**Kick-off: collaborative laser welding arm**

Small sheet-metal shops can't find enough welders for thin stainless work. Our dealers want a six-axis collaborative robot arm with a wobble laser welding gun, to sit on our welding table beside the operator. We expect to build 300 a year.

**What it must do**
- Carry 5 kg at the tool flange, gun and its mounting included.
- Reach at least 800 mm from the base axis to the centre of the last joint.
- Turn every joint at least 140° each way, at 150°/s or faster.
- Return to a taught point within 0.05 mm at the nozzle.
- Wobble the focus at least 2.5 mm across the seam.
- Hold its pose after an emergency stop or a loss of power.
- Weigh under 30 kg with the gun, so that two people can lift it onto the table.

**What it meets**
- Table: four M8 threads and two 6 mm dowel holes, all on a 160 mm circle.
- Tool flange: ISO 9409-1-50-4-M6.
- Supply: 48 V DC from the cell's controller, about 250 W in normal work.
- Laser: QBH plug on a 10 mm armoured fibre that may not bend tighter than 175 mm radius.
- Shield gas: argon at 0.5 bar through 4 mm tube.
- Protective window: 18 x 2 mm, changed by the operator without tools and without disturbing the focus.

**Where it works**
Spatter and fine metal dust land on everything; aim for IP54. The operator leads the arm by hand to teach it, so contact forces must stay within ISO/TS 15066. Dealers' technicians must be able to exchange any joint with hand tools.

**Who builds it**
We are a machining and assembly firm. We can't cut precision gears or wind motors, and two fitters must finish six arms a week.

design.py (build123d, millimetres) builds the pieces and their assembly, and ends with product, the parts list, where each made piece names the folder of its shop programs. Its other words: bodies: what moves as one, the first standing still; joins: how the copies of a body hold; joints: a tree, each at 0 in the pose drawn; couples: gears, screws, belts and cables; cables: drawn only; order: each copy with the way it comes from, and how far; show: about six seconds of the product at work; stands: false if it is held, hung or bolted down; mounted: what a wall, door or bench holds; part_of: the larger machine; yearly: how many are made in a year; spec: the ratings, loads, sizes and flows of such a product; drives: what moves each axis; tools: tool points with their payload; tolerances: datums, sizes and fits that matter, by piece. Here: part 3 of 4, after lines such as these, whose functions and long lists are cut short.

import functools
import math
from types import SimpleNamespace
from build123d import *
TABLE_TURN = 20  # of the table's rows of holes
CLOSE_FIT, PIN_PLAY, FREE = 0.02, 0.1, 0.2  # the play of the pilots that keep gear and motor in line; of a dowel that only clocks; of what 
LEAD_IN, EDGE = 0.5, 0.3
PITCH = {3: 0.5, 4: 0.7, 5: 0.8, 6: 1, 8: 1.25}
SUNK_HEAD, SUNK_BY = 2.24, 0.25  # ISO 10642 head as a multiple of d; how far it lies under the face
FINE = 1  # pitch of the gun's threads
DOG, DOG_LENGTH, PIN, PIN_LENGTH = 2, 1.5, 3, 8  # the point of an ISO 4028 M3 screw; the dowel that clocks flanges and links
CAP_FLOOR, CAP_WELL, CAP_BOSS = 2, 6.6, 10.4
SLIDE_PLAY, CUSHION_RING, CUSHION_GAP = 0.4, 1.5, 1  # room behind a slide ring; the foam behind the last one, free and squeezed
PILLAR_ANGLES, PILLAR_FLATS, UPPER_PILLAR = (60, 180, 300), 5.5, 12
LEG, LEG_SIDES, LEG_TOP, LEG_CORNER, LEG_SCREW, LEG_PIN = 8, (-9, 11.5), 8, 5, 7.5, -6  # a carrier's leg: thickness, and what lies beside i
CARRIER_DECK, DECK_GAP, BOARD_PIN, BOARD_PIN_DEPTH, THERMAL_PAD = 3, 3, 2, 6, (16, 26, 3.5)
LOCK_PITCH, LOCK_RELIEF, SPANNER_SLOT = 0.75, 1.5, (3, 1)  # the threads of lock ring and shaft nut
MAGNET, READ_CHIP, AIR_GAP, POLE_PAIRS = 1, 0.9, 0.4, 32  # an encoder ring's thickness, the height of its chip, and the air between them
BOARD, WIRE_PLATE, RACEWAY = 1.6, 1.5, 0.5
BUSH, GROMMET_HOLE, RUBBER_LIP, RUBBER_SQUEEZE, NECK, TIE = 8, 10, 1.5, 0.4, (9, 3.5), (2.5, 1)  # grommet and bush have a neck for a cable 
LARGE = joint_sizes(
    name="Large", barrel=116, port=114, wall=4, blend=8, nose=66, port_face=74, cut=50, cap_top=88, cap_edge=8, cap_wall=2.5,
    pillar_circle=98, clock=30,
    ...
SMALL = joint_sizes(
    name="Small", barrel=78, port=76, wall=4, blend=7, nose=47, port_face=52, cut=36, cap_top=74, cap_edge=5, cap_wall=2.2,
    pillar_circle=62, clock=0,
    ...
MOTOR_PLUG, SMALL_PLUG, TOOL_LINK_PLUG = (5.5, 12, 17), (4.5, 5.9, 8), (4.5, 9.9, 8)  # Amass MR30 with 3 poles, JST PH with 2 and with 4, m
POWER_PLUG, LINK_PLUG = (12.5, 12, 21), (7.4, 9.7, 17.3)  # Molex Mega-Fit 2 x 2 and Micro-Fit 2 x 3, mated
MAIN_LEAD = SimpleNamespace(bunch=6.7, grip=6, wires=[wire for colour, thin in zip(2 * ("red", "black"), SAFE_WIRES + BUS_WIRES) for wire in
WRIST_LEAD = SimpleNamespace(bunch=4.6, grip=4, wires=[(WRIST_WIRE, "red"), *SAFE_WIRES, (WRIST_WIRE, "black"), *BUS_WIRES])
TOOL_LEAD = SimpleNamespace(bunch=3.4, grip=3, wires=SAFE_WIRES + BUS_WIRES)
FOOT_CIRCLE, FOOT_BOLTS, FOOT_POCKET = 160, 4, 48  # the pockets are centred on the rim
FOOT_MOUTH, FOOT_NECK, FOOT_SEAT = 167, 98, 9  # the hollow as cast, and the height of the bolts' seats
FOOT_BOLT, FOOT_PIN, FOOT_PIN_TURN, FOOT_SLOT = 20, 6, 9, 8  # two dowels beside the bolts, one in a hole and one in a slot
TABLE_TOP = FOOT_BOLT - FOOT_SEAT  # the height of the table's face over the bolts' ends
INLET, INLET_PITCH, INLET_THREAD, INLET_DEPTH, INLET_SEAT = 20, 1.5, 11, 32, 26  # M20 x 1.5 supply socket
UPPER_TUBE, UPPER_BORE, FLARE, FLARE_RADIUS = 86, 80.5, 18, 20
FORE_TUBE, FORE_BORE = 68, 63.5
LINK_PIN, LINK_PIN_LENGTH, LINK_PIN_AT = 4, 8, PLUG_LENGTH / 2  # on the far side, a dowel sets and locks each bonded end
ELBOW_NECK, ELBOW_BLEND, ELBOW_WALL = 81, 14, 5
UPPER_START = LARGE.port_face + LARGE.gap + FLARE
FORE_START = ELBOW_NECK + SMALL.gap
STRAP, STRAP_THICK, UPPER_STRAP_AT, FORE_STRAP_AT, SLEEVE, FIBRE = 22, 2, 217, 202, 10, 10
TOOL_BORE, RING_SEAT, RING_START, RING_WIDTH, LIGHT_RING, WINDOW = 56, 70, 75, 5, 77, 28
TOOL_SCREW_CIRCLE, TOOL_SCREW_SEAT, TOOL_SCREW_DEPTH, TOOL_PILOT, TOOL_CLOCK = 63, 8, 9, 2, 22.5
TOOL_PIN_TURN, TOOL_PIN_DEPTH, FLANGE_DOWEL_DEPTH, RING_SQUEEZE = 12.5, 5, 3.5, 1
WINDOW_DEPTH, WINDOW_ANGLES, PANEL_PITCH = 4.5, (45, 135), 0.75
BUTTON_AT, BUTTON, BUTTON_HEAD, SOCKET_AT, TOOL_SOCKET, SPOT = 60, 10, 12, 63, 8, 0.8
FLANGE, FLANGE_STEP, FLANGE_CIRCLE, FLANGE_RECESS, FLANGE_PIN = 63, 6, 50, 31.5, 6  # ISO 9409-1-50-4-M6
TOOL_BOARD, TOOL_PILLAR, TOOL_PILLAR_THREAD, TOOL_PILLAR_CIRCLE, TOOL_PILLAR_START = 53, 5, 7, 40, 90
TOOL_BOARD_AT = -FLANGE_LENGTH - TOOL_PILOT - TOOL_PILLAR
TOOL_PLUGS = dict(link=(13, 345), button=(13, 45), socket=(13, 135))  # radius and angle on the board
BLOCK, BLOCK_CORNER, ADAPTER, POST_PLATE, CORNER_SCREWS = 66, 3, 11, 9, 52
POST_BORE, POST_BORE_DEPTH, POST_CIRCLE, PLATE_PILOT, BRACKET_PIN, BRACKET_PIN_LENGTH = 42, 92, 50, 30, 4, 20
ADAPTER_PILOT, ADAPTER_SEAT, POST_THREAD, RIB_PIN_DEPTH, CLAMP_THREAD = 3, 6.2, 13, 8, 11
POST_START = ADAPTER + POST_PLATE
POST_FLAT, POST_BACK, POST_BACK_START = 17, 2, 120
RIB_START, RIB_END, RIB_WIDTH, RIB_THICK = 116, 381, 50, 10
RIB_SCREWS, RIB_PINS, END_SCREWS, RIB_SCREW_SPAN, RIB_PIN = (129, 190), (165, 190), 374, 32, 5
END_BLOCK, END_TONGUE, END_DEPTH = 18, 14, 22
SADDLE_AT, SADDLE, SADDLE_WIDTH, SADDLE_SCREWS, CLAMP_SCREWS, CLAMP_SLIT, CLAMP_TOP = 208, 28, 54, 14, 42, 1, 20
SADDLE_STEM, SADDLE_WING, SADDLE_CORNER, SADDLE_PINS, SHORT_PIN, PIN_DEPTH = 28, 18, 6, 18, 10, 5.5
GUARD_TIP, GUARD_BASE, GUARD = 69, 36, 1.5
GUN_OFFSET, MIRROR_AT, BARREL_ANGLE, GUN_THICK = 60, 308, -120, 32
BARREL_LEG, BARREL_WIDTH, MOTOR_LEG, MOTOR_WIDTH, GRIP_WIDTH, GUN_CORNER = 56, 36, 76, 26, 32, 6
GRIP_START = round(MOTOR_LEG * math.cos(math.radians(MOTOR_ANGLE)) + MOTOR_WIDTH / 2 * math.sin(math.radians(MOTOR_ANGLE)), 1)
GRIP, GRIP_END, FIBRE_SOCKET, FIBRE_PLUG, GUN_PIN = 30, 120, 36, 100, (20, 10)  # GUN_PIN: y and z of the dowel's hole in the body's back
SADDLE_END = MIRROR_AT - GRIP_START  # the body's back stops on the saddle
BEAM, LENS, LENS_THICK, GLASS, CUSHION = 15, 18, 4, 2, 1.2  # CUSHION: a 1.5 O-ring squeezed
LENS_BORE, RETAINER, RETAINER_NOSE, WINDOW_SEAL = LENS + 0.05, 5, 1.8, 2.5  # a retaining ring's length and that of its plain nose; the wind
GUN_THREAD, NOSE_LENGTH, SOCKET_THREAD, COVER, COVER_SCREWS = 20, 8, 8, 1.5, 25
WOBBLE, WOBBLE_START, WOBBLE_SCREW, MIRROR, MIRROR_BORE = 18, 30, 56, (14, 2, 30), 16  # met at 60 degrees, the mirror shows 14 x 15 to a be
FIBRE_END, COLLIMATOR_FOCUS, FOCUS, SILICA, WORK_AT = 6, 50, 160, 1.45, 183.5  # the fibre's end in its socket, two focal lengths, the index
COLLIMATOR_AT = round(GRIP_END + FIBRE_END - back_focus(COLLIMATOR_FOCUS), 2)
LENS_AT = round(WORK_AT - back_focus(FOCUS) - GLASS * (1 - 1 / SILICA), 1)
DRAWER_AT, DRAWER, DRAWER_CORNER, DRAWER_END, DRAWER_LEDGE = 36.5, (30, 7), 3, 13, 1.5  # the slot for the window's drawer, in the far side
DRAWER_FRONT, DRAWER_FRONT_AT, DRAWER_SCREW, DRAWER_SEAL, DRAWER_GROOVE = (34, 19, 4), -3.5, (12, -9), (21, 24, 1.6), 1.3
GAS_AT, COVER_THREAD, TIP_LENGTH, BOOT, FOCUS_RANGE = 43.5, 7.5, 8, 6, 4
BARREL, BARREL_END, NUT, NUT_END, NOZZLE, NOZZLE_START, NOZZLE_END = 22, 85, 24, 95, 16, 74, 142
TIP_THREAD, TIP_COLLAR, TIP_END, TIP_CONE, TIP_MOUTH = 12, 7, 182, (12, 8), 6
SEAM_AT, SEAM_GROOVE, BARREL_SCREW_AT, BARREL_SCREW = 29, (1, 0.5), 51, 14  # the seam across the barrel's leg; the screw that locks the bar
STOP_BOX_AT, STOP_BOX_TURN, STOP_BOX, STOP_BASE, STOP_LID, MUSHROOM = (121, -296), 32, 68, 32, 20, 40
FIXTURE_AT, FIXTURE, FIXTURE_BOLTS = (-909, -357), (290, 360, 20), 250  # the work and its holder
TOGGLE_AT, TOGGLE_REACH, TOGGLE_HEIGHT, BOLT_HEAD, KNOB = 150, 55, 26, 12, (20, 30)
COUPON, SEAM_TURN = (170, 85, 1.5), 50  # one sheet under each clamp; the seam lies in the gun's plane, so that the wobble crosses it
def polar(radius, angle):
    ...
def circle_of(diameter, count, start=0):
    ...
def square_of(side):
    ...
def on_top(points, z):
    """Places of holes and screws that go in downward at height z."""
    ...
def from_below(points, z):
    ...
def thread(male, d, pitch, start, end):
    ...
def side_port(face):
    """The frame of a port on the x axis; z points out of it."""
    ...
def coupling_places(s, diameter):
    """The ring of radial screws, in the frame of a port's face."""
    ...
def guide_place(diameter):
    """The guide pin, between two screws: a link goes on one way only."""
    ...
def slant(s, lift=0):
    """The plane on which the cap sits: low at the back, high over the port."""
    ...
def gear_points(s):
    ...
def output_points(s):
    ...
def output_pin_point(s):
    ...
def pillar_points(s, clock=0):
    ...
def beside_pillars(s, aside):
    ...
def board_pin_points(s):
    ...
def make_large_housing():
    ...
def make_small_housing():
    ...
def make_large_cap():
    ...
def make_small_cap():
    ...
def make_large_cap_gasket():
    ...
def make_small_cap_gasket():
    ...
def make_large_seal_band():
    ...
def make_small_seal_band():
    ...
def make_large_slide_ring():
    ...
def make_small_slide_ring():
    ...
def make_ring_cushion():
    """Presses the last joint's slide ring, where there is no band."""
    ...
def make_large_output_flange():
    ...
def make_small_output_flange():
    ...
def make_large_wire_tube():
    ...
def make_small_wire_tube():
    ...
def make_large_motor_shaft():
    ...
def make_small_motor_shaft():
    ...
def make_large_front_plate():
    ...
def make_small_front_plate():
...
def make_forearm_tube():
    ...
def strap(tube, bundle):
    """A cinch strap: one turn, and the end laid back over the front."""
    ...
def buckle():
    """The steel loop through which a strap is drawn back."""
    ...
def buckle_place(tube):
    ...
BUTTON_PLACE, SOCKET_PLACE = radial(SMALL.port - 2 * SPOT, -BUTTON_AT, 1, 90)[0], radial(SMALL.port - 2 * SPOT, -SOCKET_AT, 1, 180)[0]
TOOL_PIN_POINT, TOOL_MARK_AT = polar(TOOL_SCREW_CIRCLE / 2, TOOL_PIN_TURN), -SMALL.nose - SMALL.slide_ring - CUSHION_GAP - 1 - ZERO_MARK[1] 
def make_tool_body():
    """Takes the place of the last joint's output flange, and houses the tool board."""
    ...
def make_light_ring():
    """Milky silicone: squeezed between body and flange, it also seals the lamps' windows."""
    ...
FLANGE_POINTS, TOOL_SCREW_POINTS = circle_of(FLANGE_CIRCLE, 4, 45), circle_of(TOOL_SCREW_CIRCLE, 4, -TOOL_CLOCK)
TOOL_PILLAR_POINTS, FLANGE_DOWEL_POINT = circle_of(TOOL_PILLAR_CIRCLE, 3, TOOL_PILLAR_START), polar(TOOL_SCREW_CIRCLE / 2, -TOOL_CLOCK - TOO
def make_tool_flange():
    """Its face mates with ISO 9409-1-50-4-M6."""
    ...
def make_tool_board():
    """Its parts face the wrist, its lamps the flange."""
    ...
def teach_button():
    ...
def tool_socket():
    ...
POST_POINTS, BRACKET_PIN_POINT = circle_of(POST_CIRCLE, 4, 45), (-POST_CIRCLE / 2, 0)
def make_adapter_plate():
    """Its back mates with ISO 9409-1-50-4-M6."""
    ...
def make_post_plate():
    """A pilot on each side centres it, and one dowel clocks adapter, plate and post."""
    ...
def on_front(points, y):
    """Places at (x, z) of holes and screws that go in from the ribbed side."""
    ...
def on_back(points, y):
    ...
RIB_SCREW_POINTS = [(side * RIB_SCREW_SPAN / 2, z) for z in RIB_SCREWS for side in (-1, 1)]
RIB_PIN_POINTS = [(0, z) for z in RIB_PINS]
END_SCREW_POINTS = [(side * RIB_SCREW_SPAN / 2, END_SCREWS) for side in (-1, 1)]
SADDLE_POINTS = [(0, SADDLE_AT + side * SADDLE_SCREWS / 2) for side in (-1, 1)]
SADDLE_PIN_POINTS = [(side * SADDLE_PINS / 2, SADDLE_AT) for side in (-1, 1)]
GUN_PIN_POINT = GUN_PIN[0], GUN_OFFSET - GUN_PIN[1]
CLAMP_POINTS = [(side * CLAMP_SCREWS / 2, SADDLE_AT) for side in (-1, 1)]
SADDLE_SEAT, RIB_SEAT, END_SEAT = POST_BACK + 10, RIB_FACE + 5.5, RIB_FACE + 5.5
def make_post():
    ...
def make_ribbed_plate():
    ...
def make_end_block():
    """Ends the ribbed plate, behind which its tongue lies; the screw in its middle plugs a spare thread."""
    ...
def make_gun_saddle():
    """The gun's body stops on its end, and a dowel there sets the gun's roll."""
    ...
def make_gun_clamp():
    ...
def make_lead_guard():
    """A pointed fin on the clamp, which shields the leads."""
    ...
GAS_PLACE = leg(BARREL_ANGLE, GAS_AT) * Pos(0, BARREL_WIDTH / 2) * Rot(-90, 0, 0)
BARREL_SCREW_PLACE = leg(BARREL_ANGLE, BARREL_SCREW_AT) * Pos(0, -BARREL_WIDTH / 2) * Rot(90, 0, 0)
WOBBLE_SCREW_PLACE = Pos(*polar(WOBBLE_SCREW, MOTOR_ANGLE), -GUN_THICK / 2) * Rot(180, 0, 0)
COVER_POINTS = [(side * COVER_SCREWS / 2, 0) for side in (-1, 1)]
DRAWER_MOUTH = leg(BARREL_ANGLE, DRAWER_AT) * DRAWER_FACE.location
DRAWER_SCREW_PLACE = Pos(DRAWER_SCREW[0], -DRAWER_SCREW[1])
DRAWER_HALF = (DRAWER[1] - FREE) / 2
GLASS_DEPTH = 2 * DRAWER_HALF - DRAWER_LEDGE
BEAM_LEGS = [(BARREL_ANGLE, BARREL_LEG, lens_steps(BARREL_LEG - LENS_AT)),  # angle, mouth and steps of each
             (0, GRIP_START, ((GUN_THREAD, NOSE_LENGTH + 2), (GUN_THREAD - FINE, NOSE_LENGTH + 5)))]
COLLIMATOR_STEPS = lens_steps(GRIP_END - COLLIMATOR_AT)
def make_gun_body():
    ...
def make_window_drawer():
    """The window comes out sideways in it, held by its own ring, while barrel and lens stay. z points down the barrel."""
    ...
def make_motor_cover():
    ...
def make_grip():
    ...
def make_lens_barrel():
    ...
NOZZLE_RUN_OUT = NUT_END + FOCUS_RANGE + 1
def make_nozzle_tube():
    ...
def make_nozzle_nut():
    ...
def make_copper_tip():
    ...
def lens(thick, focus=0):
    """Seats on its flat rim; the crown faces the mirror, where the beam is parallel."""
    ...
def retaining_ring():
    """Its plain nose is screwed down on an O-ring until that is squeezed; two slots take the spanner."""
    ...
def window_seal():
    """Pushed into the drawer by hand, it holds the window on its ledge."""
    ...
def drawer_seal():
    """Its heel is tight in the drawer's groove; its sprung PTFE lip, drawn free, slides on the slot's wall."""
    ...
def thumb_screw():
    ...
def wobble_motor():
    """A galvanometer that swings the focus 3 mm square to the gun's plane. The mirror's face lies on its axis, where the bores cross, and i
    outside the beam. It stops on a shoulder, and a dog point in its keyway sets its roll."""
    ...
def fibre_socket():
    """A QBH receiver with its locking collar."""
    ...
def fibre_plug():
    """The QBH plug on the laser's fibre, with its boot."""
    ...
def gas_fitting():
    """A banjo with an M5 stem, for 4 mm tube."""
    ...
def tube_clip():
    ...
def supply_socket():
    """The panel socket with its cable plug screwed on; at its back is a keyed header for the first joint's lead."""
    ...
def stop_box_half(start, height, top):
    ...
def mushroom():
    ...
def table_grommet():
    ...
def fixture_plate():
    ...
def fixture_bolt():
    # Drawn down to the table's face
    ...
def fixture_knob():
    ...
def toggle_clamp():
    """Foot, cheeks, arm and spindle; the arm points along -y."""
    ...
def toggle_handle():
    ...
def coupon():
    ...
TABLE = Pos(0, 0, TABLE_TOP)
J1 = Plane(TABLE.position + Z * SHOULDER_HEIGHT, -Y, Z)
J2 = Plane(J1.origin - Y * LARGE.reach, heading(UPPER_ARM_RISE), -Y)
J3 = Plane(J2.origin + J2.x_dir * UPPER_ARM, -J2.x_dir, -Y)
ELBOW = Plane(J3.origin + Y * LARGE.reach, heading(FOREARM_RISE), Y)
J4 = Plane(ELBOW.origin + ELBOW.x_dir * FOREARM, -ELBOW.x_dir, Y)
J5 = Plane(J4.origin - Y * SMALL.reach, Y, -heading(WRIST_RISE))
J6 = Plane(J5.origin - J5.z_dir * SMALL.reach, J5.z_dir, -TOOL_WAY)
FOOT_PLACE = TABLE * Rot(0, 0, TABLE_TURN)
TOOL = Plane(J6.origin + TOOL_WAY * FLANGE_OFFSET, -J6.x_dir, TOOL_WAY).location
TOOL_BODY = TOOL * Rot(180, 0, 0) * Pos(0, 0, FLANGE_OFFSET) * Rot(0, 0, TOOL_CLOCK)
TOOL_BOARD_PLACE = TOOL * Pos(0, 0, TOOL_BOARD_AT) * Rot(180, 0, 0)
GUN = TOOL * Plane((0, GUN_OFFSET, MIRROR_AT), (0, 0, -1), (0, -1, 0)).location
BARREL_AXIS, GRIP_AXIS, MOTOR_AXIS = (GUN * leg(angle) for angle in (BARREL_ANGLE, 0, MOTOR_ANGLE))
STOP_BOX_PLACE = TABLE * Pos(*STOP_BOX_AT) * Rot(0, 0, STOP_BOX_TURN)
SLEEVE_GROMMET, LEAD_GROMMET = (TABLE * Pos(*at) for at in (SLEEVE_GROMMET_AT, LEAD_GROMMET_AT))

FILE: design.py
FIXTURE_PLACE = TABLE * Pos(*FIXTURE_AT) * Rot(0, 0, TABLE_TURN)
FIXTURE_ENDS = [FIXTURE_PLACE * Pos(0, 0, FIXTURE[2]) * Rot(0, 0, turn) for turn in (0, 180)]
DRAWER_PLACE, COLLIMATOR_SEAT, LENS_SEAT = BARREL_AXIS * Pos(0, 0, DRAWER_AT), GRIP_AXIS * Pos(0, 0, COLLIMATOR_AT), BARREL_AXIS * Pos(0, 0, LENS_AT)
GLASS_SEAT = DRAWER_PLACE * Pos(0, 0, GLASS_DEPTH - DRAWER_HALF) * Rot(180, 0, 0)
LENS_BACKS = [seat * Pos(0, 0, LENS_THICK) for seat in (COLLIMATOR_SEAT, LENS_SEAT)]
UPPER_AXIS, FORE_AXIS = J2.location * side_port(0), ELBOW.location * side_port(0)
UPPER_STRAP = UPPER_AXIS * Pos(0, 0, UPPER_STRAP_AT) * Rot(0, 0, 180)
FORE_STRAP = FORE_AXIS * Pos(0, 0, FORE_STRAP_AT)

# The faces of the ports, z pointing out, in the order in which they are joined
LARGE_PORTS = [FOOT_PLACE * FOOT_PORT, *[j.location * side_port(LARGE.port_face) for j in (J1, J2, J3)], ELBOW.location * ELBOW_MOUTH]
SMALL_PORTS = [ELBOW.location * side_port(ELBOW_NECK), *[j.location * side_port(SMALL.port_face) for j in (J4, J5, J6)]]
LINKS = ["base", "shoulder", "upper arm", "forearm", "wrist 1", "wrist 2", "tool"]


def module(number, s, lead, plane, port, case_link, output_link):
    """case: the housing's frame; inside: the same, turned to the pillars; output: that of what the gear turns."""
    output = port * Pos(0, 0, s.gap + s.nose) if port else TOOL_BODY
    return SimpleNamespace(name=f"J{number}", number=number, s=s, lead=lead, case=plane.location, inside=plane.location * Rot(0, 0, s.clock), output=output,
                           link=LINKS[case_link], output_link=LINKS[output_link])


MODULES = [module(1, LARGE, MAIN_LEAD, J1, LARGE_PORTS[0], 1, 0), module(2, LARGE, MAIN_LEAD, J2, LARGE_PORTS[1], 2, 1), module(3, LARGE, WRIST_LEAD, J3, LARGE_PORTS[4], 2, 3),
           module(4, SMALL, WRIST_LEAD, J4, SMALL_PORTS[2], 3, 4), module(5, SMALL, WRIST_LEAD, J5, SMALL_PORTS[3], 4, 5), module(6, SMALL, TOOL_LEAD, J6, None, 5, 6)]
FLANGED = MODULES[:5]


def fitted(s, frame, piece, places=(Location(),), modules=MODULES):
    """The copies of a piece in every module of that size."""
    return [getattr(m, frame) * place * piece for m in modules if m.s is s for place in places]


def at_height(z):
    return [Pos(0, 0, z)]


def plug_place(s, kind):
    radius, angle = s.plugs[kind]
    return Rot(0, 0, angle) * Pos(radius, 0, s.board + BOARD) * Rot(0, 0, 180)


def tool_plug_place(kind):
    radius, angle = TOOL_PLUGS[kind]
    return TOOL_BOARD_PLACE * Rot(0, 0, angle) * Pos(radius, 0, BOARD)


def gear_screw_places(s):
    return from_below(gear_points(s), s.gear_back - s.gear_ring)


def output_screw_places(s):
    return from_below(output_points(s), -s.nose - s.floor)


def slide_ring_place(s):
    return at_height(-s.nose - s.slide_ring)


def output_seal_place(s):
    return from_below([(0, 0)], LEAD_IN + s.output_seal - s.nose)


def inner_seal_place(s):
    return from_below([(0, 0)], s.pilot - s.nose)


def tie_places(s):
    return at_height(s.upper_neck - NECK[1] / 2) + at_height(s.lower_neck + NECK[1] / 2)


def bearing_places(s):
    return at_height(s.front_bearing) + at_height(s.rear_bearing)


def plate_screw_places(s):
    return on_top(pillar_points(s), s.plate_top - SUNK_BY)


def carrier_screw_places(s):
    return on_top(beside_pillars(s, LEG_SCREW), s.carrier_deck - CARRIER_DECK)


def board_pin_places(s):
    return on_top(board_pin_points(s), s.carrier_deck - BOARD_PIN_DEPTH + 0.5)


def output_pin_places(s):
    return on_top([output_pin_point(s)], -s.nose - PIN_LENGTH / 2)


def encoder_screw_places(s):
    return hub_screw_place(s, 2 * (s.flat + 4)), ring_screw_place(s, s.ring_seat - CLOSE_FIT + 2 * 4)


def thermal_pad_place(s):
    return Rot(0, 0, s.plugs["motor"][1]) * Pos((s.carrier_hole + 1 + THERMAL_PAD[0]) / 2, 0, s.carrier_deck)


def guide_pin_places(s):
    return [port * guide_place(s.rebate - 1 - 2 * PIN_LENGTH) for port in (LARGE_PORTS if s is LARGE else SMALL_PORTS)]


LINK_PIN_PLACES = [axis * Pos(0, 0, start) * place * Pos(0, 0, -LINK_PIN_LENGTH - 0.1)
                   for axis, start, places in ((UPPER_AXIS, UPPER_START, UPPER_PINS), (FORE_AXIS, FORE_START, FORE_PINS)) for place in places]


def upper_pillar_places(s):
    return on_top(pillar_points(s), s.board + BOARD) + on_top(pillar_points(s), s.wire_plate + WIRE_PLATE)


def radial_screw_places(s, port):
    return [port * place for place in coupling_places(s, s.rebate - 2 * SUNK_BY)]


def both_sizes(frame, piece, places):
    return fitted(LARGE, frame, piece, places(LARGE)) + fitted(SMALL, frame, piece, places(SMALL))


def placed(frame, piece, places):
    return [frame * place * piece for place in places]


if __name__ == "__main__":
    large_band, small_band, flare, tube_ring = make_large_seal_band(), make_small_seal_band(), make_tube_flare(), make_tube_ring()
    lens_ring, tool_plug = o_ring(LENS - 3, 1.5), connector(*SMALL_PLUG)
    assembly = Compound(children=[
        FOOT_PLACE * make_foot(),  # Foot-1
        *placed(FOOT_PLACE, cap_screw(8, FOOT_BOLT), on_top(circle_of(FOOT_CIRCLE, FOOT_BOLTS), FOOT_SEAT)),  # Foot bolt
        *placed(FOOT_PLACE, dowel(FOOT_PIN, FOOT_BOLT), on_top(FOOT_PIN_POINTS, -TABLE_TOP)),  # Foot pin
        FOOT_PLACE * INLET_PLACE * supply_socket(),  # Supply socket-1
        # J1 to J3
        *fitted(LARGE, "case", make_large_housing()),  # Large housing
        *fitted(LARGE, "case", make_large_cap()),  # Large cap
        *fitted(LARGE, "case", make_large_cap_gasket(), [slant(LARGE).location]),  # Large cap gasket
        *fitted(LARGE, "case", stator(LARGE)),  # Large stator
        *fitted(LARGE, "case", rotor(LARGE)),  # Large rotor
        *fitted(LARGE, "case", make_large_motor_shaft()),  # Large motor shaft
        *fitted(LARGE, "case", bearing_ring(LARGE.bearing, False), bearing_places(LARGE)),  # Large bearing inner ring
        *fitted(LARGE, "case", bearing_ring(LARGE.bearing, True), bearing_places(LARGE)),  # Large bearing outer ring
        *fitted(LARGE, "case", preload_spring(LARGE)),  # Large wave washer
        *fitted(LARGE, "case", make_large_front_plate()),  # Large front plate
        *fitted(LARGE, "case", make_large_lock_ring()),  # Large lock ring
        *fitted(LARGE, "case", shaft_seal(LARGE), at_height(LARGE.seal_start)),  # Large shaft seal
        *fitted(LARGE, "case", wave_generator(LARGE)),  # Large wave generator
        *fitted(LARGE, "case", oldham_ring(LARGE)),  # Large Oldham ring

        *fitted(LARGE, "case", cam_hub(LARGE)),  # Large cam hub
        *fitted(LARGE, "case", make_large_shaft_nut()),  # Large shaft nut
        *fitted(LARGE, "output", inner_seal(LARGE), inner_seal_place(LARGE)),  # Large inner seal
        *fitted(LARGE, "case", gear_case(LARGE)),  # Large flexspline
        *fitted(LARGE, "output", gear_output(LARGE)),  # Large circular spline
        *fitted(LARGE, "case", cap_screw(LARGE.screw, LARGE.gear_screw_length), gear_screw_places(LARGE)),  # Large gear screw, thread lock
        *fitted(LARGE, "case", output_seal(LARGE), output_seal_place(LARGE)),  # Large output seal
        *fitted(LARGE, "output", make_large_output_flange()),  # Large output flange
        *fitted(LARGE, "output", o_ring(*LARGE.o_ring), at_height(LARGE.pilot / 2 - LARGE.nose)),  # Large O-ring
        *fitted(LARGE, "output", make_large_slide_ring(), slide_ring_place(LARGE)),  # Large slide ring
        *fitted(LARGE, "output", make_large_wire_tube()),  # Large wire tube
        *fitted(LARGE, "output", cap_screw(LARGE.screw, LARGE.output_screw_length), output_screw_places(LARGE)),  # Large output screw, thread lock
        *fitted(LARGE, "inside", make_large_rear_plate()),  # Large rear plate
        *fitted(LARGE, "inside", brake_body(LARGE)),  # Large brake
        *fitted(LARGE, "case", brake_disc(LARGE)),  # Large brake disc
        *fitted(LARGE, "inside", cap_screw(3, LARGE.brake_screw_length), on_top(brake_points(LARGE), LARGE.brake_top)),  # Large brake screw, thread lock
        *fitted(LARGE, "case", make_large_encoder_hub()),  # Large encoder hub
        *fitted(LARGE, "case", motor_encoder_ring(LARGE)),  # Large motor encoder ring
        *fitted(LARGE, "case", bearing_ring(LARGE.tube_bearing, False), at_height(LARGE.tube_bearing_at)),  # Large tube bearing inner ring
        *fitted(LARGE, "case", bearing_ring(LARGE.tube_bearing, True), at_height(LARGE.tube_bearing_at)),  # Large tube bearing outer ring
        *fitted(LARGE, "inside", output_encoder_ring(LARGE)),  # Large output encoder ring
        *fitted(LARGE, "inside", make_large_driver_carrier()),  # Large driver carrier
        *fitted(LARGE, "inside", cap_screw(3, LARGE.carrier_screw_length), carrier_screw_places(LARGE)),  # Large carrier screw, thread lock
        *fitted(LARGE, "inside", thermal_pad(), [thermal_pad_place(LARGE)]),  # Thermal pad
        *fitted(LARGE, "inside", make_large_driver_board(), at_height(LARGE.board)),  # Large driver board
        *fitted(LARGE, "inside", connector(*POWER_PLUG), [plug_place(LARGE, "port_power"), plug_place(LARGE, "tube_power")]),  # Large link connector
        *fitted(LARGE, "inside", make_large_wire_plate(), at_height(LARGE.wire_plate)),  # Large wire plate
        *[port * large_band for port in LARGE_PORTS],  # Large seal band
        *[place * sunk_screw(LARGE.screw, LARGE.radial_length) for port in LARGE_PORTS for place in radial_screw_places(LARGE, port)],  # Large coupling screw, thread lock
        # J4 to J6
        *fitted(SMALL, "case", make_small_housing()),  # Small housing
        *fitted(SMALL, "case", make_small_cap()),  # Small cap
        *fitted(SMALL, "case", make_small_cap_gasket(), [slant(SMALL).location]),  # Small cap gasket
        *fitted(SMALL, "case", stator(SMALL)),  # Small stator
        *fitted(SMALL, "case", rotor(SMALL)),  # Small rotor
        *fitted(SMALL, "case", make_small_motor_shaft()),  # Small motor shaft
        *fitted(SMALL, "case", bearing_ring(SMALL.bearing, False), bearing_places(SMALL)),  # Small bearing inner ring
        *fitted(SMALL, "case", bearing_ring(SMALL.bearing, True), bearing_places(SMALL)),  # Small bearing outer ring
        *fitted(SMALL, "case", preload_spring(SMALL)),  # Small wave washer
        *fitted(SMALL, "case", make_small_front_plate()),  # Small front plate
        *fitted(SMALL, "case", make_small_lock_ring()),  # Small lock ring
        *fitted(SMALL, "case", shaft_seal(SMALL), at_height(SMALL.seal_start)),  # Small shaft seal
        *fitted(SMALL, "case", wave_generator(SMALL)),  # Small wave generator
        *fitted(SMALL, "case", oldham_ring(SMALL)),  # Small Oldham ring
        *fitted(SMALL, "case", cam_hub(SMALL)),  # Small cam hub
        *fitted(SMALL, "case", make_small_shaft_nut()),  # Small shaft nut
        *fitted(SMALL, "output", inner_seal(SMALL), inner_seal_place(SMALL)),  # Small inner seal
        *fitted(SMALL, "case", gear_case(SMALL)),  # Small flexspline
        *fitted(SMALL, "output", gear_output(SMALL)),  # Small circular spline
        *fitted(SMALL, "case", cap_screw(SMALL.screw, SMALL.gear_screw_length), gear_screw_places(SMALL)),  # Small gear screw, thread lock
        *fitted(SMALL, "case", output_seal(SMALL), output_seal_place(SMALL)),  # Small output seal
        *fitted(SMALL, "output", make_small_output_flange(), modules=FLANGED),  # Small output flange
        *fitted(SMALL, "output", o_ring(*SMALL.o_ring), at_height(SMALL.pilot / 2 - SMALL.nose)),  # Small O-ring
        *fitted(SMALL, "output", make_small_slide_ring(), slide_ring_place(SMALL)),  # Small slide ring
        *fitted(SMALL, "output", make_small_wire_tube()),  # Small wire tube
        *fitted(SMALL, "output", cap_screw(SMALL.screw, SMALL.output_screw_length), output_screw_places(SMALL)),  # Small output screw, thread lock
        *fitted(SMALL, "inside", make_small_rear_plate()),  # Small rear plate
        *fitted(SMALL, "inside", brake_body(SMALL)),  # Small brake
        *fitted(SMALL, "case", brake_disc(SMALL)),  # Small brake disc
        *fitted(SMALL, "inside", cap_screw(3, SMALL.brake_screw_length), on_top(brake_points(SMALL), SMALL.brake_top)),  # Small brake screw, thread lock
        *fitted(SMALL, "case", make_small_encoder_hub()),  # Small encoder hub
        *fitted(SMALL, "case", motor_encoder_ring(SMALL)),  # Small motor encoder ring
        *fitted(SMALL, "case", bearing_ring(SMALL.tube_bearing, False), at_height(SMALL.tube_bearing_at)),  # Small tube bearing inner ring
        *fitted(SMALL, "case", bearing_ring(SMALL.tube_bearing, True), at_height(SMALL.tube_bearing_at)),  # Small tube bearing outer ring
        *fitted(SMALL, "inside", output_encoder_ring(SMALL)),  # Small output encoder ring
        *fitted(SMALL, "inside", make_small_driver_carrier()),  # Small driver carrier
        *fitted(SMALL, "inside", cap_screw(3, SMALL.carrier_screw_length), carrier_screw_places(SMALL)),  # Small carrier screw, thread lock
        *fitted(SMALL, "inside", make_small_driver_board(), at_height(SMALL.board)),  # Small driver board
        *fitted(SMALL, "inside", make_small_wire_plate(), at_height(SMALL.wire_plate)),  # Small wire plate
        *[port * small_band for port in SMALL_PORTS],  # Small seal band
        *[place * sunk_screw(SMALL.screw, SMALL.radial_length) for port in SMALL_PORTS for place in radial_screw_places(SMALL, port)],  # Small coupling screw, thread lock
        # The same in all six joints
        *both_sizes("output", dowel(PIN, PIN_LENGTH), output_pin_places),  # Output pin
        *both_sizes("inside", sunk_screw(3, 10), plate_screw_places),  # Rear plate screw, thread lock
        *both_sizes("case", set_screw(3, 4), lambda s: encoder_screw_places(s)[:1]),  # Encoder set screw, thread lock
        *both_sizes("inside", set_screw(3, 4), lambda s: encoder_screw_places(s)[1:]),  # Ring set screw, thread lock
        *both_sizes("inside", dowel(BOARD_PIN, 10), board_pin_places),  # Board pin
        *both_sizes("inside", pillar(UPPER_PILLAR, 6), upper_pillar_places),  # Upper pillar
        *both_sizes("inside", connector(*LINK_PLUG), lambda s: [plug_place(s, "port"), plug_place(s, "tube")]),  # Small link connector
        *both_sizes("inside", connector(*MOTOR_PLUG), lambda s: [plug_place(s, "motor")]),  # Motor connector
        *both_sizes("inside", connector(*SMALL_PLUG), lambda s: [plug_place(s, "brake")]),  # Brake connector
        *both_sizes("inside", cap_screw(3, 8), lambda s: on_top(pillar_points(s), s.pillar_top + CAP_FLOOR)),  # Cap screw
        # What grips the leads
        *[m.inside * Pos(0, 0, m.s.wire_plate) * grommet(m.lead) for m in MODULES[:2]],  # Large grommet
        *[m.inside * Pos(0, 0, m.s.wire_plate) * grommet(m.lead) for m in MODULES[2:5]],  # Small grommet
        *[m.inside * Pos(0, 0, m.s.wire_plate) * grommet(m.lead) for m in MODULES[5:]],  # Tool grommet
        *[m.output * cable_bush(m.s, m.lead) for m in MODULES[:2]],  # Large cable bush
        *[m.output * cable_bush(m.s, m.lead) for m in MODULES[2:3]],  # Elbow cable bush
        *[m.output * cable_bush(m.s, m.lead) for m in MODULES[3:5]],  # Small cable bush
        *[m.output * cable_bush(m.s, m.lead) for m in MODULES[5:]],  # Tool cable bush
        *both_sizes("inside", cable_tie(), tie_places),  # Cable tie
        # Links
        *[port * flare for port in LARGE_PORTS[2:4]],  # Tube flare
        UPPER_AXIS * Pos(0, 0, UPPER_START) * make_upper_tube(),  # Upper tube-1
        ELBOW.location * make_elbow(),  # Elbow-1
        *[port * tube_ring for port in SMALL_PORTS[:2]],  # Tube ring
        FORE_AXIS * Pos(0, 0, FORE_START) * make_forearm_tube(),  # Forearm tube-1
        *[place * dowel(PIN, PIN_LENGTH) for s in (LARGE, SMALL) for place in guide_pin_places(s)],  # Guide pin
        *[place * dowel(LINK_PIN, LINK_PIN_LENGTH) for place in LINK_PIN_PLACES],  # Link pin
        UPPER_STRAP * strap(UPPER_TUBE, SLEEVE),  # Upper strap-1
        FORE_STRAP * strap(FORE_TUBE, SLEEVE + FIBRE),  # Forearm strap-1
        *[frame * buckle_place(tube) * buckle() for frame, tube in ((UPPER_STRAP, UPPER_TUBE), (FORE_STRAP, FORE_TUBE))],  # Strap buckle
        # Tool end
        TOOL_BODY * make_tool_body(),  # Tool body-1
        TOOL_BODY * Pos(0, 0, -SMALL.nose - SMALL.slide_ring - CUSHION_GAP) * make_ring_cushion(),  # Ring cushion-1
        TOOL_BODY * Pos(0, 0, -RING_START - RING_WIDTH - RING_SQUEEZE / 2) * make_light_ring(),  # Light ring-1
        TOOL_BODY * Pos(*TOOL_PIN_POINT, TOOL_PIN_DEPTH - PIN_LENGTH - RING_START - RING_WIDTH) * dowel(PIN, PIN_LENGTH),  # Tool pin-1
        TOOL_BODY * BUTTON_PLACE * teach_button(),  # Teach button-1
        TOOL_BODY * SOCKET_PLACE * tool_socket(),  # Tool socket-1
        TOOL * make_tool_flange(),  # Tool flange-1
        *placed(TOOL, cap_screw(4, 10), on_top(TOOL_SCREW_POINTS, -TOOL_SCREW_SEAT)),  # Flange screw, thread lock
        *placed(TOOL, pillar(TOOL_PILLAR, 6), from_below(TOOL_PILLAR_POINTS, TOOL_BOARD_AT + TOOL_PILLAR)),  # Tool board pillar
        TOOL_BOARD_PLACE * make_tool_board(),  # Tool board-1
        *placed(TOOL, cap_screw(3, 5), from_below(TOOL_PILLAR_POINTS, TOOL_BOARD_AT - BOARD)),  # Tool board screw
        tool_plug_place("link") * connector(*TOOL_LINK_PLUG),  # Tool link connector-1
        tool_plug_place("button") * tool_plug,  # Button connector-1
        tool_plug_place("socket") * tool_plug,  # Socket connector-1
        # Bracket
        TOOL * make_adapter_plate(),  # Adapter plate-1
        TOOL * Pos(FLANGE_CIRCLE / 2, 0, -6) * dowel(FLANGE_PIN, 12),  # Flange pin-1
        *placed(TOOL, cap_screw(6, 12), on_top(FLANGE_POINTS, ADAPTER - ADAPTER_SEAT)),  # Adapter screw
        TOOL * Pos(0, 0, ADAPTER) * make_post_plate(),  # Post plate-1
        *placed(TOOL, cap_screw(5, 20), on_top(square_of(CORNER_SCREWS), POST_START)),  # Corner screw
        TOOL * make_post(),  # Post-1
        *placed(TOOL, sunk_screw(4, 20), from_below(POST_POINTS, ADAPTER + SUNK_BY)),  # Post screw
        TOOL * Pos(*BRACKET_PIN_POINT, (ADAPTER + POST_START - BRACKET_PIN_LENGTH) / 2) * dowel(BRACKET_PIN, BRACKET_PIN_LENGTH),  # Bracket pin-1
        TOOL * make_ribbed_plate(),  # Ribbed plate-1
        *placed(TOOL, dowel(RIB_PIN, 14), on_front(RIB_PIN_POINTS, 7 - POST_FLAT)),  # Plate pin
        *placed(TOOL, cap_screw(5, 16), on_front(RIB_SCREW_POINTS + END_SCREW_POINTS + [(0, RIB_END + END_BLOCK / 2)], RIB_SEAT)),  # Plate screw
        TOOL * make_end_block(),  # End block-1
        TOOL * make_gun_saddle(),  # Gun saddle-1
        *placed(TOOL, cap_screw(5, 20), on_back(SADDLE_POINTS, SADDLE_SEAT)),  # Saddle screw
        *placed(TOOL, dowel(BRACKET_PIN, SHORT_PIN), on_back(SADDLE_PIN_POINTS, POST_BACK - SHORT_PIN / 2) + on_top([GUN_PIN_POINT], SADDLE_END - SHORT_PIN / 2)),  # Saddle pin
        TOOL * make_gun_clamp(),  # Gun clamp-1
        TOOL * Pos(0, GUN_OFFSET + CLAMP_TOP, SADDLE_AT) * Rot(-90, 0, 0) * make_lead_guard(),  # Lead guard-1
        *placed(TOOL, cap_screw(5, 30), on_back(CLAMP_POINTS, GUN_OFFSET + CLAMP_TOP + GUARD)),  # Clamp screw
        # Gun
        GUN * make_gun_body(),  # Gun body-1
        MOTOR_AXIS * wobble_motor(),  # Wobble motor-1
        GUN * WOBBLE_SCREW_PLACE * Pos(0, 0, (WOBBLE - GUN_THICK) / 2) * dog_screw(8),  # Wobble set screw, thread lock-1
        MOTOR_AXIS * Pos(0, 0, MOTOR_LEG) * make_motor_cover(),  # Motor cover-1
        *placed(MOTOR_AXIS, cap_screw(3, 8), on_top(COVER_POINTS, MOTOR_LEG + COVER)),  # Cover screw
        GRIP_AXIS * make_grip(),  # Grip-1
        GRIP_AXIS * Pos(0, 0, GRIP_END) * fibre_socket(),  # Fibre socket-1
        GRIP_AXIS * Pos(0, 0, GRIP_END) * fibre_plug(),  # Fibre plug-1
        COLLIMATOR_SEAT * lens(LENS_THICK, COLLIMATOR_FOCUS),  # Collimator lens-1
        LENS_SEAT * lens(LENS_THICK, FOCUS),  # Focus lens-1
        DRAWER_PLACE * make_window_drawer(),  # Window drawer-1
        GLASS_SEAT * lens(GLASS),  # Protective window-1
        GLASS_SEAT * Pos(0, 0, GLASS) * window_seal(),  # Window seal-1
        *[back * Pos(0, 0, CUSHION / 2) * lens_ring for back in LENS_BACKS],  # Lens O-ring
        *[back * Pos(0, 0, CUSHION) * retaining_ring() for back in LENS_BACKS],  # Retaining ring
        *[DRAWER_PLACE * Rot(turn, 0, 0) * Pos(0, 0, DRAWER_HALF - DRAWER_GROOVE) * drawer_seal() for turn in (180, 0)],  # Drawer seal
        GUN * DRAWER_MOUTH * DRAWER_SCREW_PLACE * Pos(0, 0, DRAWER_FRONT[2]) * thumb_screw(),  # Drawer screw-1
        BARREL_AXIS * make_lens_barrel(),  # Lens barrel-1
        GUN * BARREL_SCREW_PLACE * Pos(0, 0, BARREL_SCREW + (GUN_THREAD - BARREL_WIDTH) / 2) * cap_screw(3, BARREL_SCREW),  # Barrel screw-1
        BARREL_AXIS * make_nozzle_tube(),  # Nozzle tube-1
        BARREL_AXIS * make_nozzle_nut(),  # Nozzle nut-1
        BARREL_AXIS * make_copper_tip(),  # Copper tip-1
        GUN * GAS_PLACE * gas_fitting(),  # Gas fitting-1
        GUN * Pos(53, -GRIP_WIDTH / 2, -8) * Rot(90, 0, 0) * tube_clip(),  # Tube clip-1
        # On the table
        STOP_BOX_PLACE * stop_box_half(0, STOP_BASE, False),  # Stop box-1
        STOP_BOX_PLACE * stop_box_half(STOP_BASE, STOP_LID, True),  # Stop box lid-1
        STOP_BOX_PLACE * mushroom(),  # Stop button-1
        *[place * table_grommet() for place in (SLEEVE_GROMMET, LEAD_GROMMET)],  # Table grommet
        # The work: two sheets, butted and clamped
        FIXTURE_PLACE * fixture_plate(),  # Fixture plate-1
        *placed(FIXTURE_PLACE, fixture_bolt(), on_top(square_of(FIXTURE_BOLTS), FIXTURE[2])),  # Fixture bolt
        FIXTURE_PLACE * Pos(*square_of(FIXTURE_BOLTS)[2], FIXTURE[2]) * fixture_knob(),  # Fixture knob-1
        *[end * Pos(0, TOGGLE_AT) * toggle_clamp() for end in FIXTURE_ENDS],  # Toggle clamp
        *[end * Pos(0, TOGGLE_AT) * toggle_handle() for end in FIXTURE_ENDS],  # Toggle handle
        *[end * Rot(0, 0, SEAM_TURN) * coupon() for end in FIXTURE_ENDS],  # Weld coupon
    ])


# ================================================================ pieces
PAINT, BRIGHT, SATIN, DARK, BLACK_STEEL = "#c3cad6 paint", "polished aluminium", "aluminium", "#1b1c22 anodised aluminium", "blackened steel"
WROUGHT, CASTING, FREE_CUTTING = "aluminium 6061-T6", "aluminium A356", "free-cutting steel 11SMnPb30"
RUBBER = dict(material="rubber NBR", finish="black rubber")


def made(name, material, finish, **more):
    return {name: {"folder": name.lower().replace(" ", "_"), "material": material, "finish": finish, **more}}


def bought(name, what, **more):
    return {name: {"bought": what, **more}}


def pillar_piece(name, length, stud):
    threads = [thread(True, 3, PITCH[3], (0, 0, 0), (0, 0, -stud)), thread(False, 3, PITCH[3], (0, 0, length), (0, 0, length - pillar_depth(length)))]
    return bought(name, f"hexagon spacer M3 x {length}, male-female, stud {stud}", material="brass", finish="brass", threads=threads)


def dog_piece(name, length):
    return bought(name, f"dog point set screw M3 x {length} to ISO 4028", material="steel", finish=BLACK_STEEL, threads=[thread(True, 3, PITCH[3], (0, 0, 0), (0, 0, length - DOG_LENGTH))])


def grommet_piece(name, lead):
    return bought(name, f"split rubber grommet {lead.grip} mm with a neck, for a {GROMMET_HOLE} mm hole", **RUBBER)


def bush_piece(name, s, lead):
    return bought(name, f"split rubber strain relief bush {lead.grip} mm with a neck, for a {s.tube[1]} mm bore", **RUBBER)


def radial_thread(place, depth):
    return thread(False, 3, PITCH[3], *[[round(v, 3) for v in (place * Pos(0, 0, z)).position] for z in (0, -depth)])


def module_pieces(s, motor, gear, brake, bearing, tube_bearing, grams):
    n, steel = s.name, dict(material="steel", finish="steel")
    output_threads = [thread(False, s.screw, PITCH[s.screw], (x, y, -s.nose), (x, y, 3 * s.screw - s.nose)) for x, y in output_points(s)]
    nonius = f"axial magnetic nonius encoder ring {s.encoder[0]} x {s.encoder[1]} mm, {POLE_PAIRS} and {POLE_PAIRS - 1} pole pairs, poles {s.pole} mm wide"
    washer = "gap-type wave spring washer {} x {} x {}".format(*s.washer)
    return {
        **made(f"{n} housing", CASTING, PAINT),
        **made(f"{n} cap", "PC-ABS V0", "#c3cad6 plastic"),
        **made(f"{n} cap gasket", "foam", "#7d828c rubber"),
        **made(f"{n} seal band", "silicone", "#c3cad6 rubber"),
        **made(f"{n} slide ring", "PTFE", "#c3cad6 plastic"),
        **made(f"{n} motor shaft", "alloy steel 42CrMo4", "steel", threads=[along_z(True, s.nut_thread, s.nut_start, s.nut_thread_end, LOCK_PITCH)]),
        **made(f"{n} shaft nut", FREE_CUTTING, "steel", threads=[along_z(False, s.nut_thread, s.nut_start, s.hub_start, LOCK_PITCH)]),
        **made(f"{n} front plate", WROUGHT, SATIN, threads=[along_z(False, s.lock_thread, s.boss_end, s.lock_thread_end, LOCK_PITCH)]),
        **made(f"{n} lock ring", FREE_CUTTING, "steel", threads=[along_z(True, s.lock_thread, s.boss_end, s.front_bearing, LOCK_PITCH)]),
        **made(f"{n} rear plate", WROUGHT, SATIN),
        **made(f"{n} output flange", "aluminium 7075-T6", SATIN),
        **made(f"{n} wire tube", WROUGHT, SATIN),
        **made(f"{n} encoder hub", WROUGHT, SATIN),
        **made(f"{n} driver carrier", WROUGHT, SATIN),
        **made(f"{n} wire plate", "aluminium 5052-H32", SATIN),
        **made(f"{n} driver board", "FR4", "green"),
        **bought(f"{n} stator", motor, material="steel", finish="copper", grams=grams["stator"]),
        **bought(f"{n} rotor", motor, grams=grams["rotor"], **steel),
        **bought(f"{n} flexspline", gear, grams=grams["flexspline"], **steel),
        **bought(f"{n} circular spline", gear, grams=grams["spline"], threads=output_threads, **steel),
        **bought(f"{n} wave generator", gear, grams=grams["cam"], **steel),
        **bought(f"{n} Oldham ring", gear, **steel),
        **bought(f"{n} cam hub", gear, **steel),
        **bought(f"{n} brake", brake, material="steel", finish=BLACK_STEEL, grams=grams["brake"]),
        **bought(f"{n} brake disc", brake, grams=grams["disc"], **steel),
        **bought(f"{n} bearing inner ring", bearing, **steel),  # clearance C3, since the front one is pressed on both rings
        **bought(f"{n} bearing outer ring", bearing, **steel),
        **bought(f"{n} tube bearing inner ring", tube_bearing, **steel),
        **bought(f"{n} tube bearing outer ring", tube_bearing, **steel),
        **bought(f"{n} wave washer", f"{washer}, {s.waves} waves, {s.washer_free} free, {s.preload} N as fitted", material="spring steel", finish="steel", flexible=True, grams=1),
        **bought(f"{n} shaft seal", "rotary shaft seal G {}x{}x{}, NBR".format(*s.seal), **RUBBER),
        **bought(f"{n} inner seal", "rotary shaft seal G {}x{}x{}, NBR".format(*s.inner_seal), **RUBBER),
        **bought(f"{n} output seal", f"rotary shaft seal {s.race}x{s.gear}x{s.output_seal}, NBR", **RUBBER),
        **bought(f"{n} O-ring", "ORING {}x{}".format(*s.o_ring), material="rubber NBR"),
        **bought(f"{n} motor encoder ring", nonius, material="steel", finish=BLACK_STEEL),
        **bought(f"{n} output encoder ring", f"{nonius}, on an aluminium hub", material="aluminium", finish=BLACK_STEEL, grams=grams["ring"],
                 threads=[radial_thread(ring_screw_place(s, s.ring_seat + 8), 4)]),
        **bought(f"{n} gear screw, thread lock", f"ISO4762 M{s.screw}x{s.gear_screw_length}"),
        **bought(f"{n} output screw, thread lock", f"ISO4762 M{s.screw}x{s.output_screw_length}"),
        **bought(f"{n} coupling screw, thread lock", f"ISO10642 M{s.screw}x{s.radial_length}"),
        **bought(f"{n} brake screw, thread lock", f"ISO4762 M3x{s.brake_screw_length}"),
        **bought(f"{n} carrier screw, thread lock", f"ISO4762 M3x{s.carrier_screw_length}")}


def along_z(male, d, start, end, pitch=FINE):
    return thread(male, d, pitch, (0, 0, start), (0, 0, end))


def nose_thread(shoulder):
    return along_z(True, GUN_THREAD, shoulder - NOSE_LENGTH, shoulder - 2)


def body_thread(angle, mouth, steps):
    return thread(False, GUN_THREAD, FINE, (*polar(mouth, angle), 0), (*polar(mouth - steps[0][1], angle), 0))


GLASS_PIECE, PLUG_PIECE = dict(material="glass", finish="clear"), dict(material="PA6", finish="white plastic")
STOP_STATION, WORK_HOLDER = "emergency stop station, two break contacts, 24 V 3 A", "table fixture with two toggle clamps"
FIBRE_COUPLING, CINCH_STRAP = "QBH fibre receiver with interlock contacts, and the fibre's plug", "hook-and-loop cinch strap 22 wide with a steel loop, cut to length"
PIECES = {
    **module_pieces(LARGE, "frameless brushless motor 80 x 25, 48 V, 1.8 N m rated, 4 N m peak, 3000 rpm",
                    "strain wave reducer SHG-25-100-2SO with crossed roller bearing and hollow Oldham hub", "spring-applied brake 2.4 N m, 48 V 12 W to pull in, 3 W held",
                    "sealed ball bearing 6805-2RZ C3, 25 x 37 x 7", "sealed ball bearing 6703-2RS, 17 x 23 x 4",
                    dict(stator=620, rotor=220, flexspline=590, spline=560, cam=160, brake=330, disc=30, ring=14)),
    **module_pieces(SMALL, "frameless brushless motor 50 x 12, 48 V, 0.3 N m rated, 0.8 N m peak, 3000 rpm",
                    "strain wave reducer SHG-14-100-2SO with crossed roller bearing and hollow Oldham hub", "spring-applied brake 0.35 N m, 48 V 6 W to pull in, 1.5 W held",
                    "sealed ball bearing 6803-2RZ C3, 17 x 26 x 5", "sealed ball bearing 6701-2RS, 12 x 18 x 4",
                    dict(stator=130, rotor=30, flexspline=190, spline=170, cam=35, brake=100, disc=10, ring=9)),
    **grommet_piece("Large grommet", MAIN_LEAD),
    **grommet_piece("Small grommet", WRIST_LEAD),
    **grommet_piece("Tool grommet", TOOL_LEAD),
    **bush_piece("Large cable bush", LARGE, MAIN_LEAD),

    **bush_piece("Elbow cable bush", LARGE, WRIST_LEAD),
    **bush_piece("Small cable bush", SMALL, WRIST_LEAD),
    **bush_piece("Tool cable bush", SMALL, TOOL_LEAD),
    **bought("Cable tie", f"cable tie {TIE[0]} x 100, heat-stabilised", material="PA6", finish="black plastic"),
    **bought("Large link connector", "Molex Mega-Fit 2 x 2 header with keyed plug, 17 A a contact on 14 AWG, two contacts a pole", **PLUG_PIECE),
    **bought("Small link connector", "Molex Micro-Fit 2 x 3 header with keyed plug, 8.5 A", **PLUG_PIECE),
    **bought("Output pin", f"ISO2338 {PIN}x{PIN_LENGTH}"),
    **bought("Rear plate screw, thread lock", "ISO10642 M3x10"),
    **bought("Encoder set screw, thread lock", "ISO4026 M3x4"),
    **bought("Ring set screw, thread lock", "ISO4026 M3x4"),
    **bought("Board pin", f"ISO2338 {BOARD_PIN}x10"),
    **bought("Thermal pad", "self-adhesive soft thermal pad {} x {} x {}, 6 W/mK".format(*THERMAL_PAD), material="silicone", finish="#8f9bb0 rubber"),
    **pillar_piece("Upper pillar", UPPER_PILLAR, 6),
    **bought("Motor connector", "Amass MR30 3-pole header with keyed plug, 15 A lasting, 30 A peak", material="PA6", finish="yellow plastic"),
    **bought("Brake connector", "JST PH 2-pole header with keyed plug, 2 A", **PLUG_PIECE),
    **bought("Cap screw", "ISO4762 M3x8"),
    **made("Foot", CASTING, PAINT),
    **bought("Foot bolt", f"ISO4762 M8x{FOOT_BOLT}", finish="zinc steel", hosted=True),
    **bought("Foot pin", f"ISO2338 {FOOT_PIN}x{FOOT_BOLT}", hosted=True),
    **bought("Supply socket", "M20 circular panel socket with keyed plug, 48 V 30 A, safe rail, bus and earth", material="brass", finish=BLACK_STEEL, grams=85,
             threads=[along_z(True, INLET, 0, -8, INLET_PITCH)]),
    **made("Tube flare", WROUGHT, BRIGHT),
    **made("Upper tube", WROUGHT, BRIGHT),
    **made("Elbow", CASTING, PAINT),
    **made("Tube ring", WROUGHT, BRIGHT),
    **made("Forearm tube", WROUGHT, BRIGHT),
    **bought("Guide pin", f"ISO2338 {PIN}x{PIN_LENGTH}"),
    **bought("Link pin", f"ISO2338 {LINK_PIN}x{LINK_PIN_LENGTH}"),
    **bought("Upper strap", CINCH_STRAP, material="fabric", finish="black fabric", grams=12),
    **bought("Forearm strap", CINCH_STRAP, material="fabric", finish="black fabric", grams=10),
    **bought("Strap buckle", CINCH_STRAP, material="steel", finish="chrome"),
    **made("Tool body", WROUGHT, DARK),
    **made("Light ring", "silicone", "#d9dcff rubber"),
    **made("Ring cushion", "foam", "black rubber"),
    **bought("Tool pin", f"ISO2338 {PIN}x{PIN_LENGTH}"),
    **bought("Teach button", "metal push button M10, 24 V 0.1 A", material="stainless steel", finish="stainless steel", grams=6, threads=[along_z(True, BUTTON, 0, -9, PANEL_PITCH)]),
    **bought("Tool socket", "M8 panel socket, 24 V 0.3 A", material="brass", finish="brass", grams=7, threads=[along_z(True, TOOL_SOCKET, 0, -8, PANEL_PITCH)]),
    **made("Tool flange", WROUGHT, DARK),
    **bought("Flange screw, thread lock", "ISO4762 M4x10"),
    **pillar_piece("Tool board pillar", TOOL_PILLAR, 6),
    **made("Tool board", "FR4", "green"),
    **bought("Tool board screw", "ISO4762 M3x5"),
    **bought("Tool link connector", "JST PH 4-pole header with keyed plug, 2 A", **PLUG_PIECE),
    **bought("Button connector", "JST PH 2-pole header with keyed plug, 2 A", **PLUG_PIECE),
    **bought("Socket connector", "JST PH 2-pole header with keyed plug, 2 A", **PLUG_PIECE),
    **made("Adapter plate", WROUGHT, SATIN),
    **bought("Flange pin", "ISO2338 6x12"),
    **bought("Adapter screw", "ISO4762 M6x12"),
    **made("Post plate", WROUGHT, SATIN),
    **bought("Corner screw", "ISO4762 M5x20", finish=BLACK_STEEL),
    **made("Post", WROUGHT, BRIGHT),
    **bought("Post screw", "ISO10642 M4x20"),
    **bought("Bracket pin", f"ISO2338 {BRACKET_PIN}x{BRACKET_PIN_LENGTH}"),
    **made("Ribbed plate", WROUGHT, SATIN),
    **bought("Plate pin", "ISO2338 5x14"),
    **bought("Plate screw", "ISO4762 M5x16", finish="stainless steel"),
    **made("End block", WROUGHT, "#5c5c5a anodised aluminium"),
    **made("Gun saddle", WROUGHT, DARK),
    **bought("Saddle screw", "ISO4762 M5x20"),
    **bought("Saddle pin", f"ISO2338 {BRACKET_PIN}x{SHORT_PIN}"),
    **made("Gun clamp", WROUGHT, DARK),
    **made("Lead guard", "aluminium 5052-H32", DARK),
    **bought("Clamp screw", "ISO4762 M5x30", finish=BLACK_STEEL),
    **made("Gun body", WROUGHT, SATIN, threads=[body_thread(*beam_leg) for beam_leg in BEAM_LEGS]),
    **bought("Wobble motor", "galvanometer scanner 18 mm with keyway, mirror 30 x 14 and position sensor, 15 V 5 W", material="steel", finish=BLACK_STEEL, grams=60),
    **dog_piece("Wobble set screw, thread lock", 8),
    **made("Motor cover", "aluminium 5052-H32", SATIN),
    **bought("Cover screw", "ISO4762 M3x8"),
    **bought("Collimator lens", f"fused silica lens D{LENS} f{COLLIMATOR_FOCUS}", **GLASS_PIECE),
    **bought("Focus lens", f"fused silica lens D{LENS} f{FOCUS}", **GLASS_PIECE),
    **bought("Protective window", "fused silica window D18 x 2", **GLASS_PIECE),
    **bought("Lens O-ring", "ORING 15x1.5", material="rubber FKM"),
    **bought("Retaining ring", "threaded retaining ring M20 x 1 with a plain nose, for 18 mm optics", material="aluminium", finish=DARK,
             threads=[along_z(True, GUN_THREAD, RETAINER_NOSE, RETAINER)]),
    **made("Window drawer", WROUGHT, SATIN),
    **bought("Window seal", "spring-energised PTFE seal ring for an 18 mm protective window", material="PTFE", finish="white plastic"),
    **bought("Drawer seal", "spring-energised PTFE face seal {} x {} x {}".format(*DRAWER_SEAL), material="PTFE", finish="white plastic", flexible=True),
    **bought("Drawer screw", "knurled thumb screw M3 x 8 to DIN 653", material="stainless steel", finish="stainless steel", threads=[along_z(True, 3, 0, -8, PITCH[3])]),
    **made("Grip", WROUGHT, SATIN, threads=[nose_thread(GRIP_START), along_z(False, GUN_THREAD, GRIP_END, GRIP_END - COLLIMATOR_STEPS[0][1])]),
    **bought("Fibre socket", FIBRE_COUPLING, material="stainless steel", finish="stainless steel", grams=90, threads=[along_z(True, GUN_THREAD, 0, -SOCKET_THREAD)]),
    **bought("Fibre plug", FIBRE_COUPLING, material="aluminium", finish=DARK, grams=120),
    **made("Lens barrel", "stainless steel 303", "stainless steel", threads=[nose_thread(BARREL_LEG), along_z(False, NOZZLE, BARREL_END, NOZZLE_START - FOCUS_RANGE - 1)]),
    **bought("Barrel screw", f"socket cap screw M3 x {BARREL_SCREW} with a nylon tip", material="stainless steel", finish="stainless steel",
             threads=[along_z(True, 3, 0, -BARREL_SCREW, PITCH[3])]),
    **made("Nozzle tube", "stainless steel 303", "stainless steel", threads=[along_z(True, NOZZLE, NOZZLE_START, NOZZLE_RUN_OUT), along_z(False, TIP_THREAD, NOZZLE_END, NOZZLE_END - TIP_LENGTH - 1)]),
    **made("Nozzle nut", "stainless steel 303", "stainless steel", threads=[along_z(False, NOZZLE, BARREL_END, NUT_END)]),
    **made("Copper tip", "copper", "copper", threads=[along_z(True, TIP_THREAD, NOZZLE_END - TIP_LENGTH, NOZZLE_END - 2)]),
    **bought("Gas fitting", "push-in banjo M5 for 4 mm tube", material="brass", finish="chrome", grams=8, threads=[along_z(True, 5, 0, -4, PITCH[5])]),
    **bought("Tube clip", "self-adhesive tube clip 4 mm", material="PA6", finish="black plastic"),
    **bought("Stop box", STOP_STATION, material="PC", finish="black plastic", grams=70),
    **bought("Stop box lid", STOP_STATION, material="PC", finish="#e3d53a plastic", grams=50),
    **bought("Stop button", STOP_STATION, material="PA6", finish="#c8202a plastic", grams=40),
    **bought("Table grommet", "cable grommet 30 mm", material="rubber", finish="black rubber"),
    **bought("Fixture plate", WORK_HOLDER, material="aluminium", finish=SATIN, prop=True),
    **bought("Fixture bolt", WORK_HOLDER, material="steel", finish=BLACK_STEEL, prop=True),
    **bought("Fixture knob", WORK_HOLDER, material="PA6", finish="black plastic", prop=True),
    **bought("Toggle clamp", WORK_HOLDER, material="steel", finish="zinc steel", prop=True),
    **bought("Toggle handle", WORK_HOLDER, material="PVC", finish="#d8323c plastic", prop=True),
    **bought("Weld coupon", "stainless sheet {} x {} x {}".format(*COUPON), material="stainless steel", finish="stainless steel", prop=True)}


# ================================================================ copies, bodies and joins
def numbers(name, first, count):
    return [f"{name}-{first + k}" for k in range(count)]


def own(m, piece, count=1):
    """A module's copies of a piece that comes in two sizes."""
    return numbers(f"{m.s.name} {piece}", (m.number - 1) % 3 * count + 1, count)


def shared(m, piece, count=1):
    return numbers(piece, (m.number - 1) * count + 1, count)


def one(m, piece):
    return own(m, piece)[0]


def flange_of(m):
    return one(m, "output flange") if m in FLANGED else "Tool body-1"


def coupling_screws(s, port):
    return numbers(f"{s.name} coupling screw, thread lock", port * s.radial_screws + 1, s.radial_screws)


def guide_pin(s, port):
    return f"Guide pin-{port + 1 + (s is SMALL) * len(LARGE_PORTS)}"


def coupling(s, port):
    return [*coupling_screws(s, port), f"{s.name} seal band-{port + 1}", guide_pin(s, port)]


def connectors(m):
    return shared(m, "Large link connector", 2) * (m.s is LARGE) + shared(m, "Small link connector", 2) + shared(m, "Motor connector") + shared(m, "Brake connector")


def grommet_of(m):
    return [*numbers("Large grommet", 1, 2), *numbers("Small grommet", 1, 3), "Tool grommet-1"][m.number - 1]


def bush_of(m):
    return [*numbers("Large cable bush", 1, 2), "Elbow cable bush-1", *numbers("Small cable bush", 1, 2), "Tool cable bush-1"][m.number - 1]


def ties_of(m):
    return shared(m, "Cable tie", 2)


def cam_copies(m):
    return [one(m, piece) for piece in ("wave generator", "Oldham ring", "cam hub")]


def pad_of(m):
    return shared(m, "Thermal pad") if m.s is LARGE else []


def case_copies(m):
    singles = ["housing", "cap", "cap gasket", "stator", "wave washer", "front plate", "lock ring", "shaft seal", "flexspline", "output seal", "rear plate", "brake",
               "driver carrier", "driver board", "wire plate"]
    return [*[one(m, piece) for piece in singles], *own(m, "bearing outer ring", 2), *own(m, "gear screw, thread lock", m.s.gear_screws), *own(m, "brake screw, thread lock", 3),
            *own(m, "carrier screw, thread lock", 3), *shared(m, "Rear plate screw, thread lock", 3), *shared(m, "Board pin", 2), *pad_of(m),
            *shared(m, "Upper pillar", 6), *shared(m, "Cap screw", 3), *connectors(m), grommet_of(m), ties_of(m)[0]]


def output_copies(m):
    singles = ["circular spline", "O-ring", "slide ring", "wire tube", "inner seal", "tube bearing inner ring", "output encoder ring"]
    return [flange_of(m), *[one(m, piece) for piece in singles], *own(m, "output screw, thread lock", m.s.output_screws), *shared(m, "Output pin"),
            *shared(m, "Ring set screw, thread lock"), bush_of(m), ties_of(m)[1]]


def rotor_copies(m):
    singles = ["motor shaft", "rotor", "shaft nut", "brake disc", "encoder hub", "motor encoder ring", "tube bearing outer ring"]
    return [*[one(m, piece) for piece in singles], *own(m, "bearing inner ring", 2), *cam_copies(m), *shared(m, "Encoder set screw, thread lock")]


def module_joins(m):
    """Nothing is bonded that stands between a hand and the brake, the gear or a seal."""
    shaft, hub, housing_copy = one(m, "motor shaft"), one(m, "encoder hub"), one(m, "housing")
    pressed = [*[(ring, shaft) for ring in own(m, "bearing inner ring", 2)], (one(m, "inner seal"), flange_of(m)), (own(m, "bearing outer ring", 2)[0], one(m, "front plate")),
               (one(m, "shaft seal"), one(m, "front plate")), (one(m, "output seal"), housing_copy), (one(m, "tube bearing outer ring"), hub),
               (bush_of(m), one(m, "wire tube")), (grommet_of(m), one(m, "wire plate")),
               (*shared(m, "Output pin"), flange_of(m)), *[(pin, one(m, "driver carrier")) for pin in shared(m, "Board pin", 2)]]
    bonded = [(one(m, "stator"), housing_copy), (one(m, "rotor"), shaft), (one(m, "motor encoder ring"), hub), (one(m, "wire tube"), flange_of(m)), (one(m, "cap gasket"), housing_copy),
              *[(pad, one(m, "driver carrier")) for pad in pad_of(m)]]
    return [*[[*pair, "press"] for pair in pressed], *[[*pair, "glue"] for pair in bonded], *[[plug, one(m, "driver board"), "solder"] for plug in connectors(m)],
            *[[tie, rubber, "tie"] for tie, rubber in zip(ties_of(m), (grommet_of(m), bush_of(m)))]]
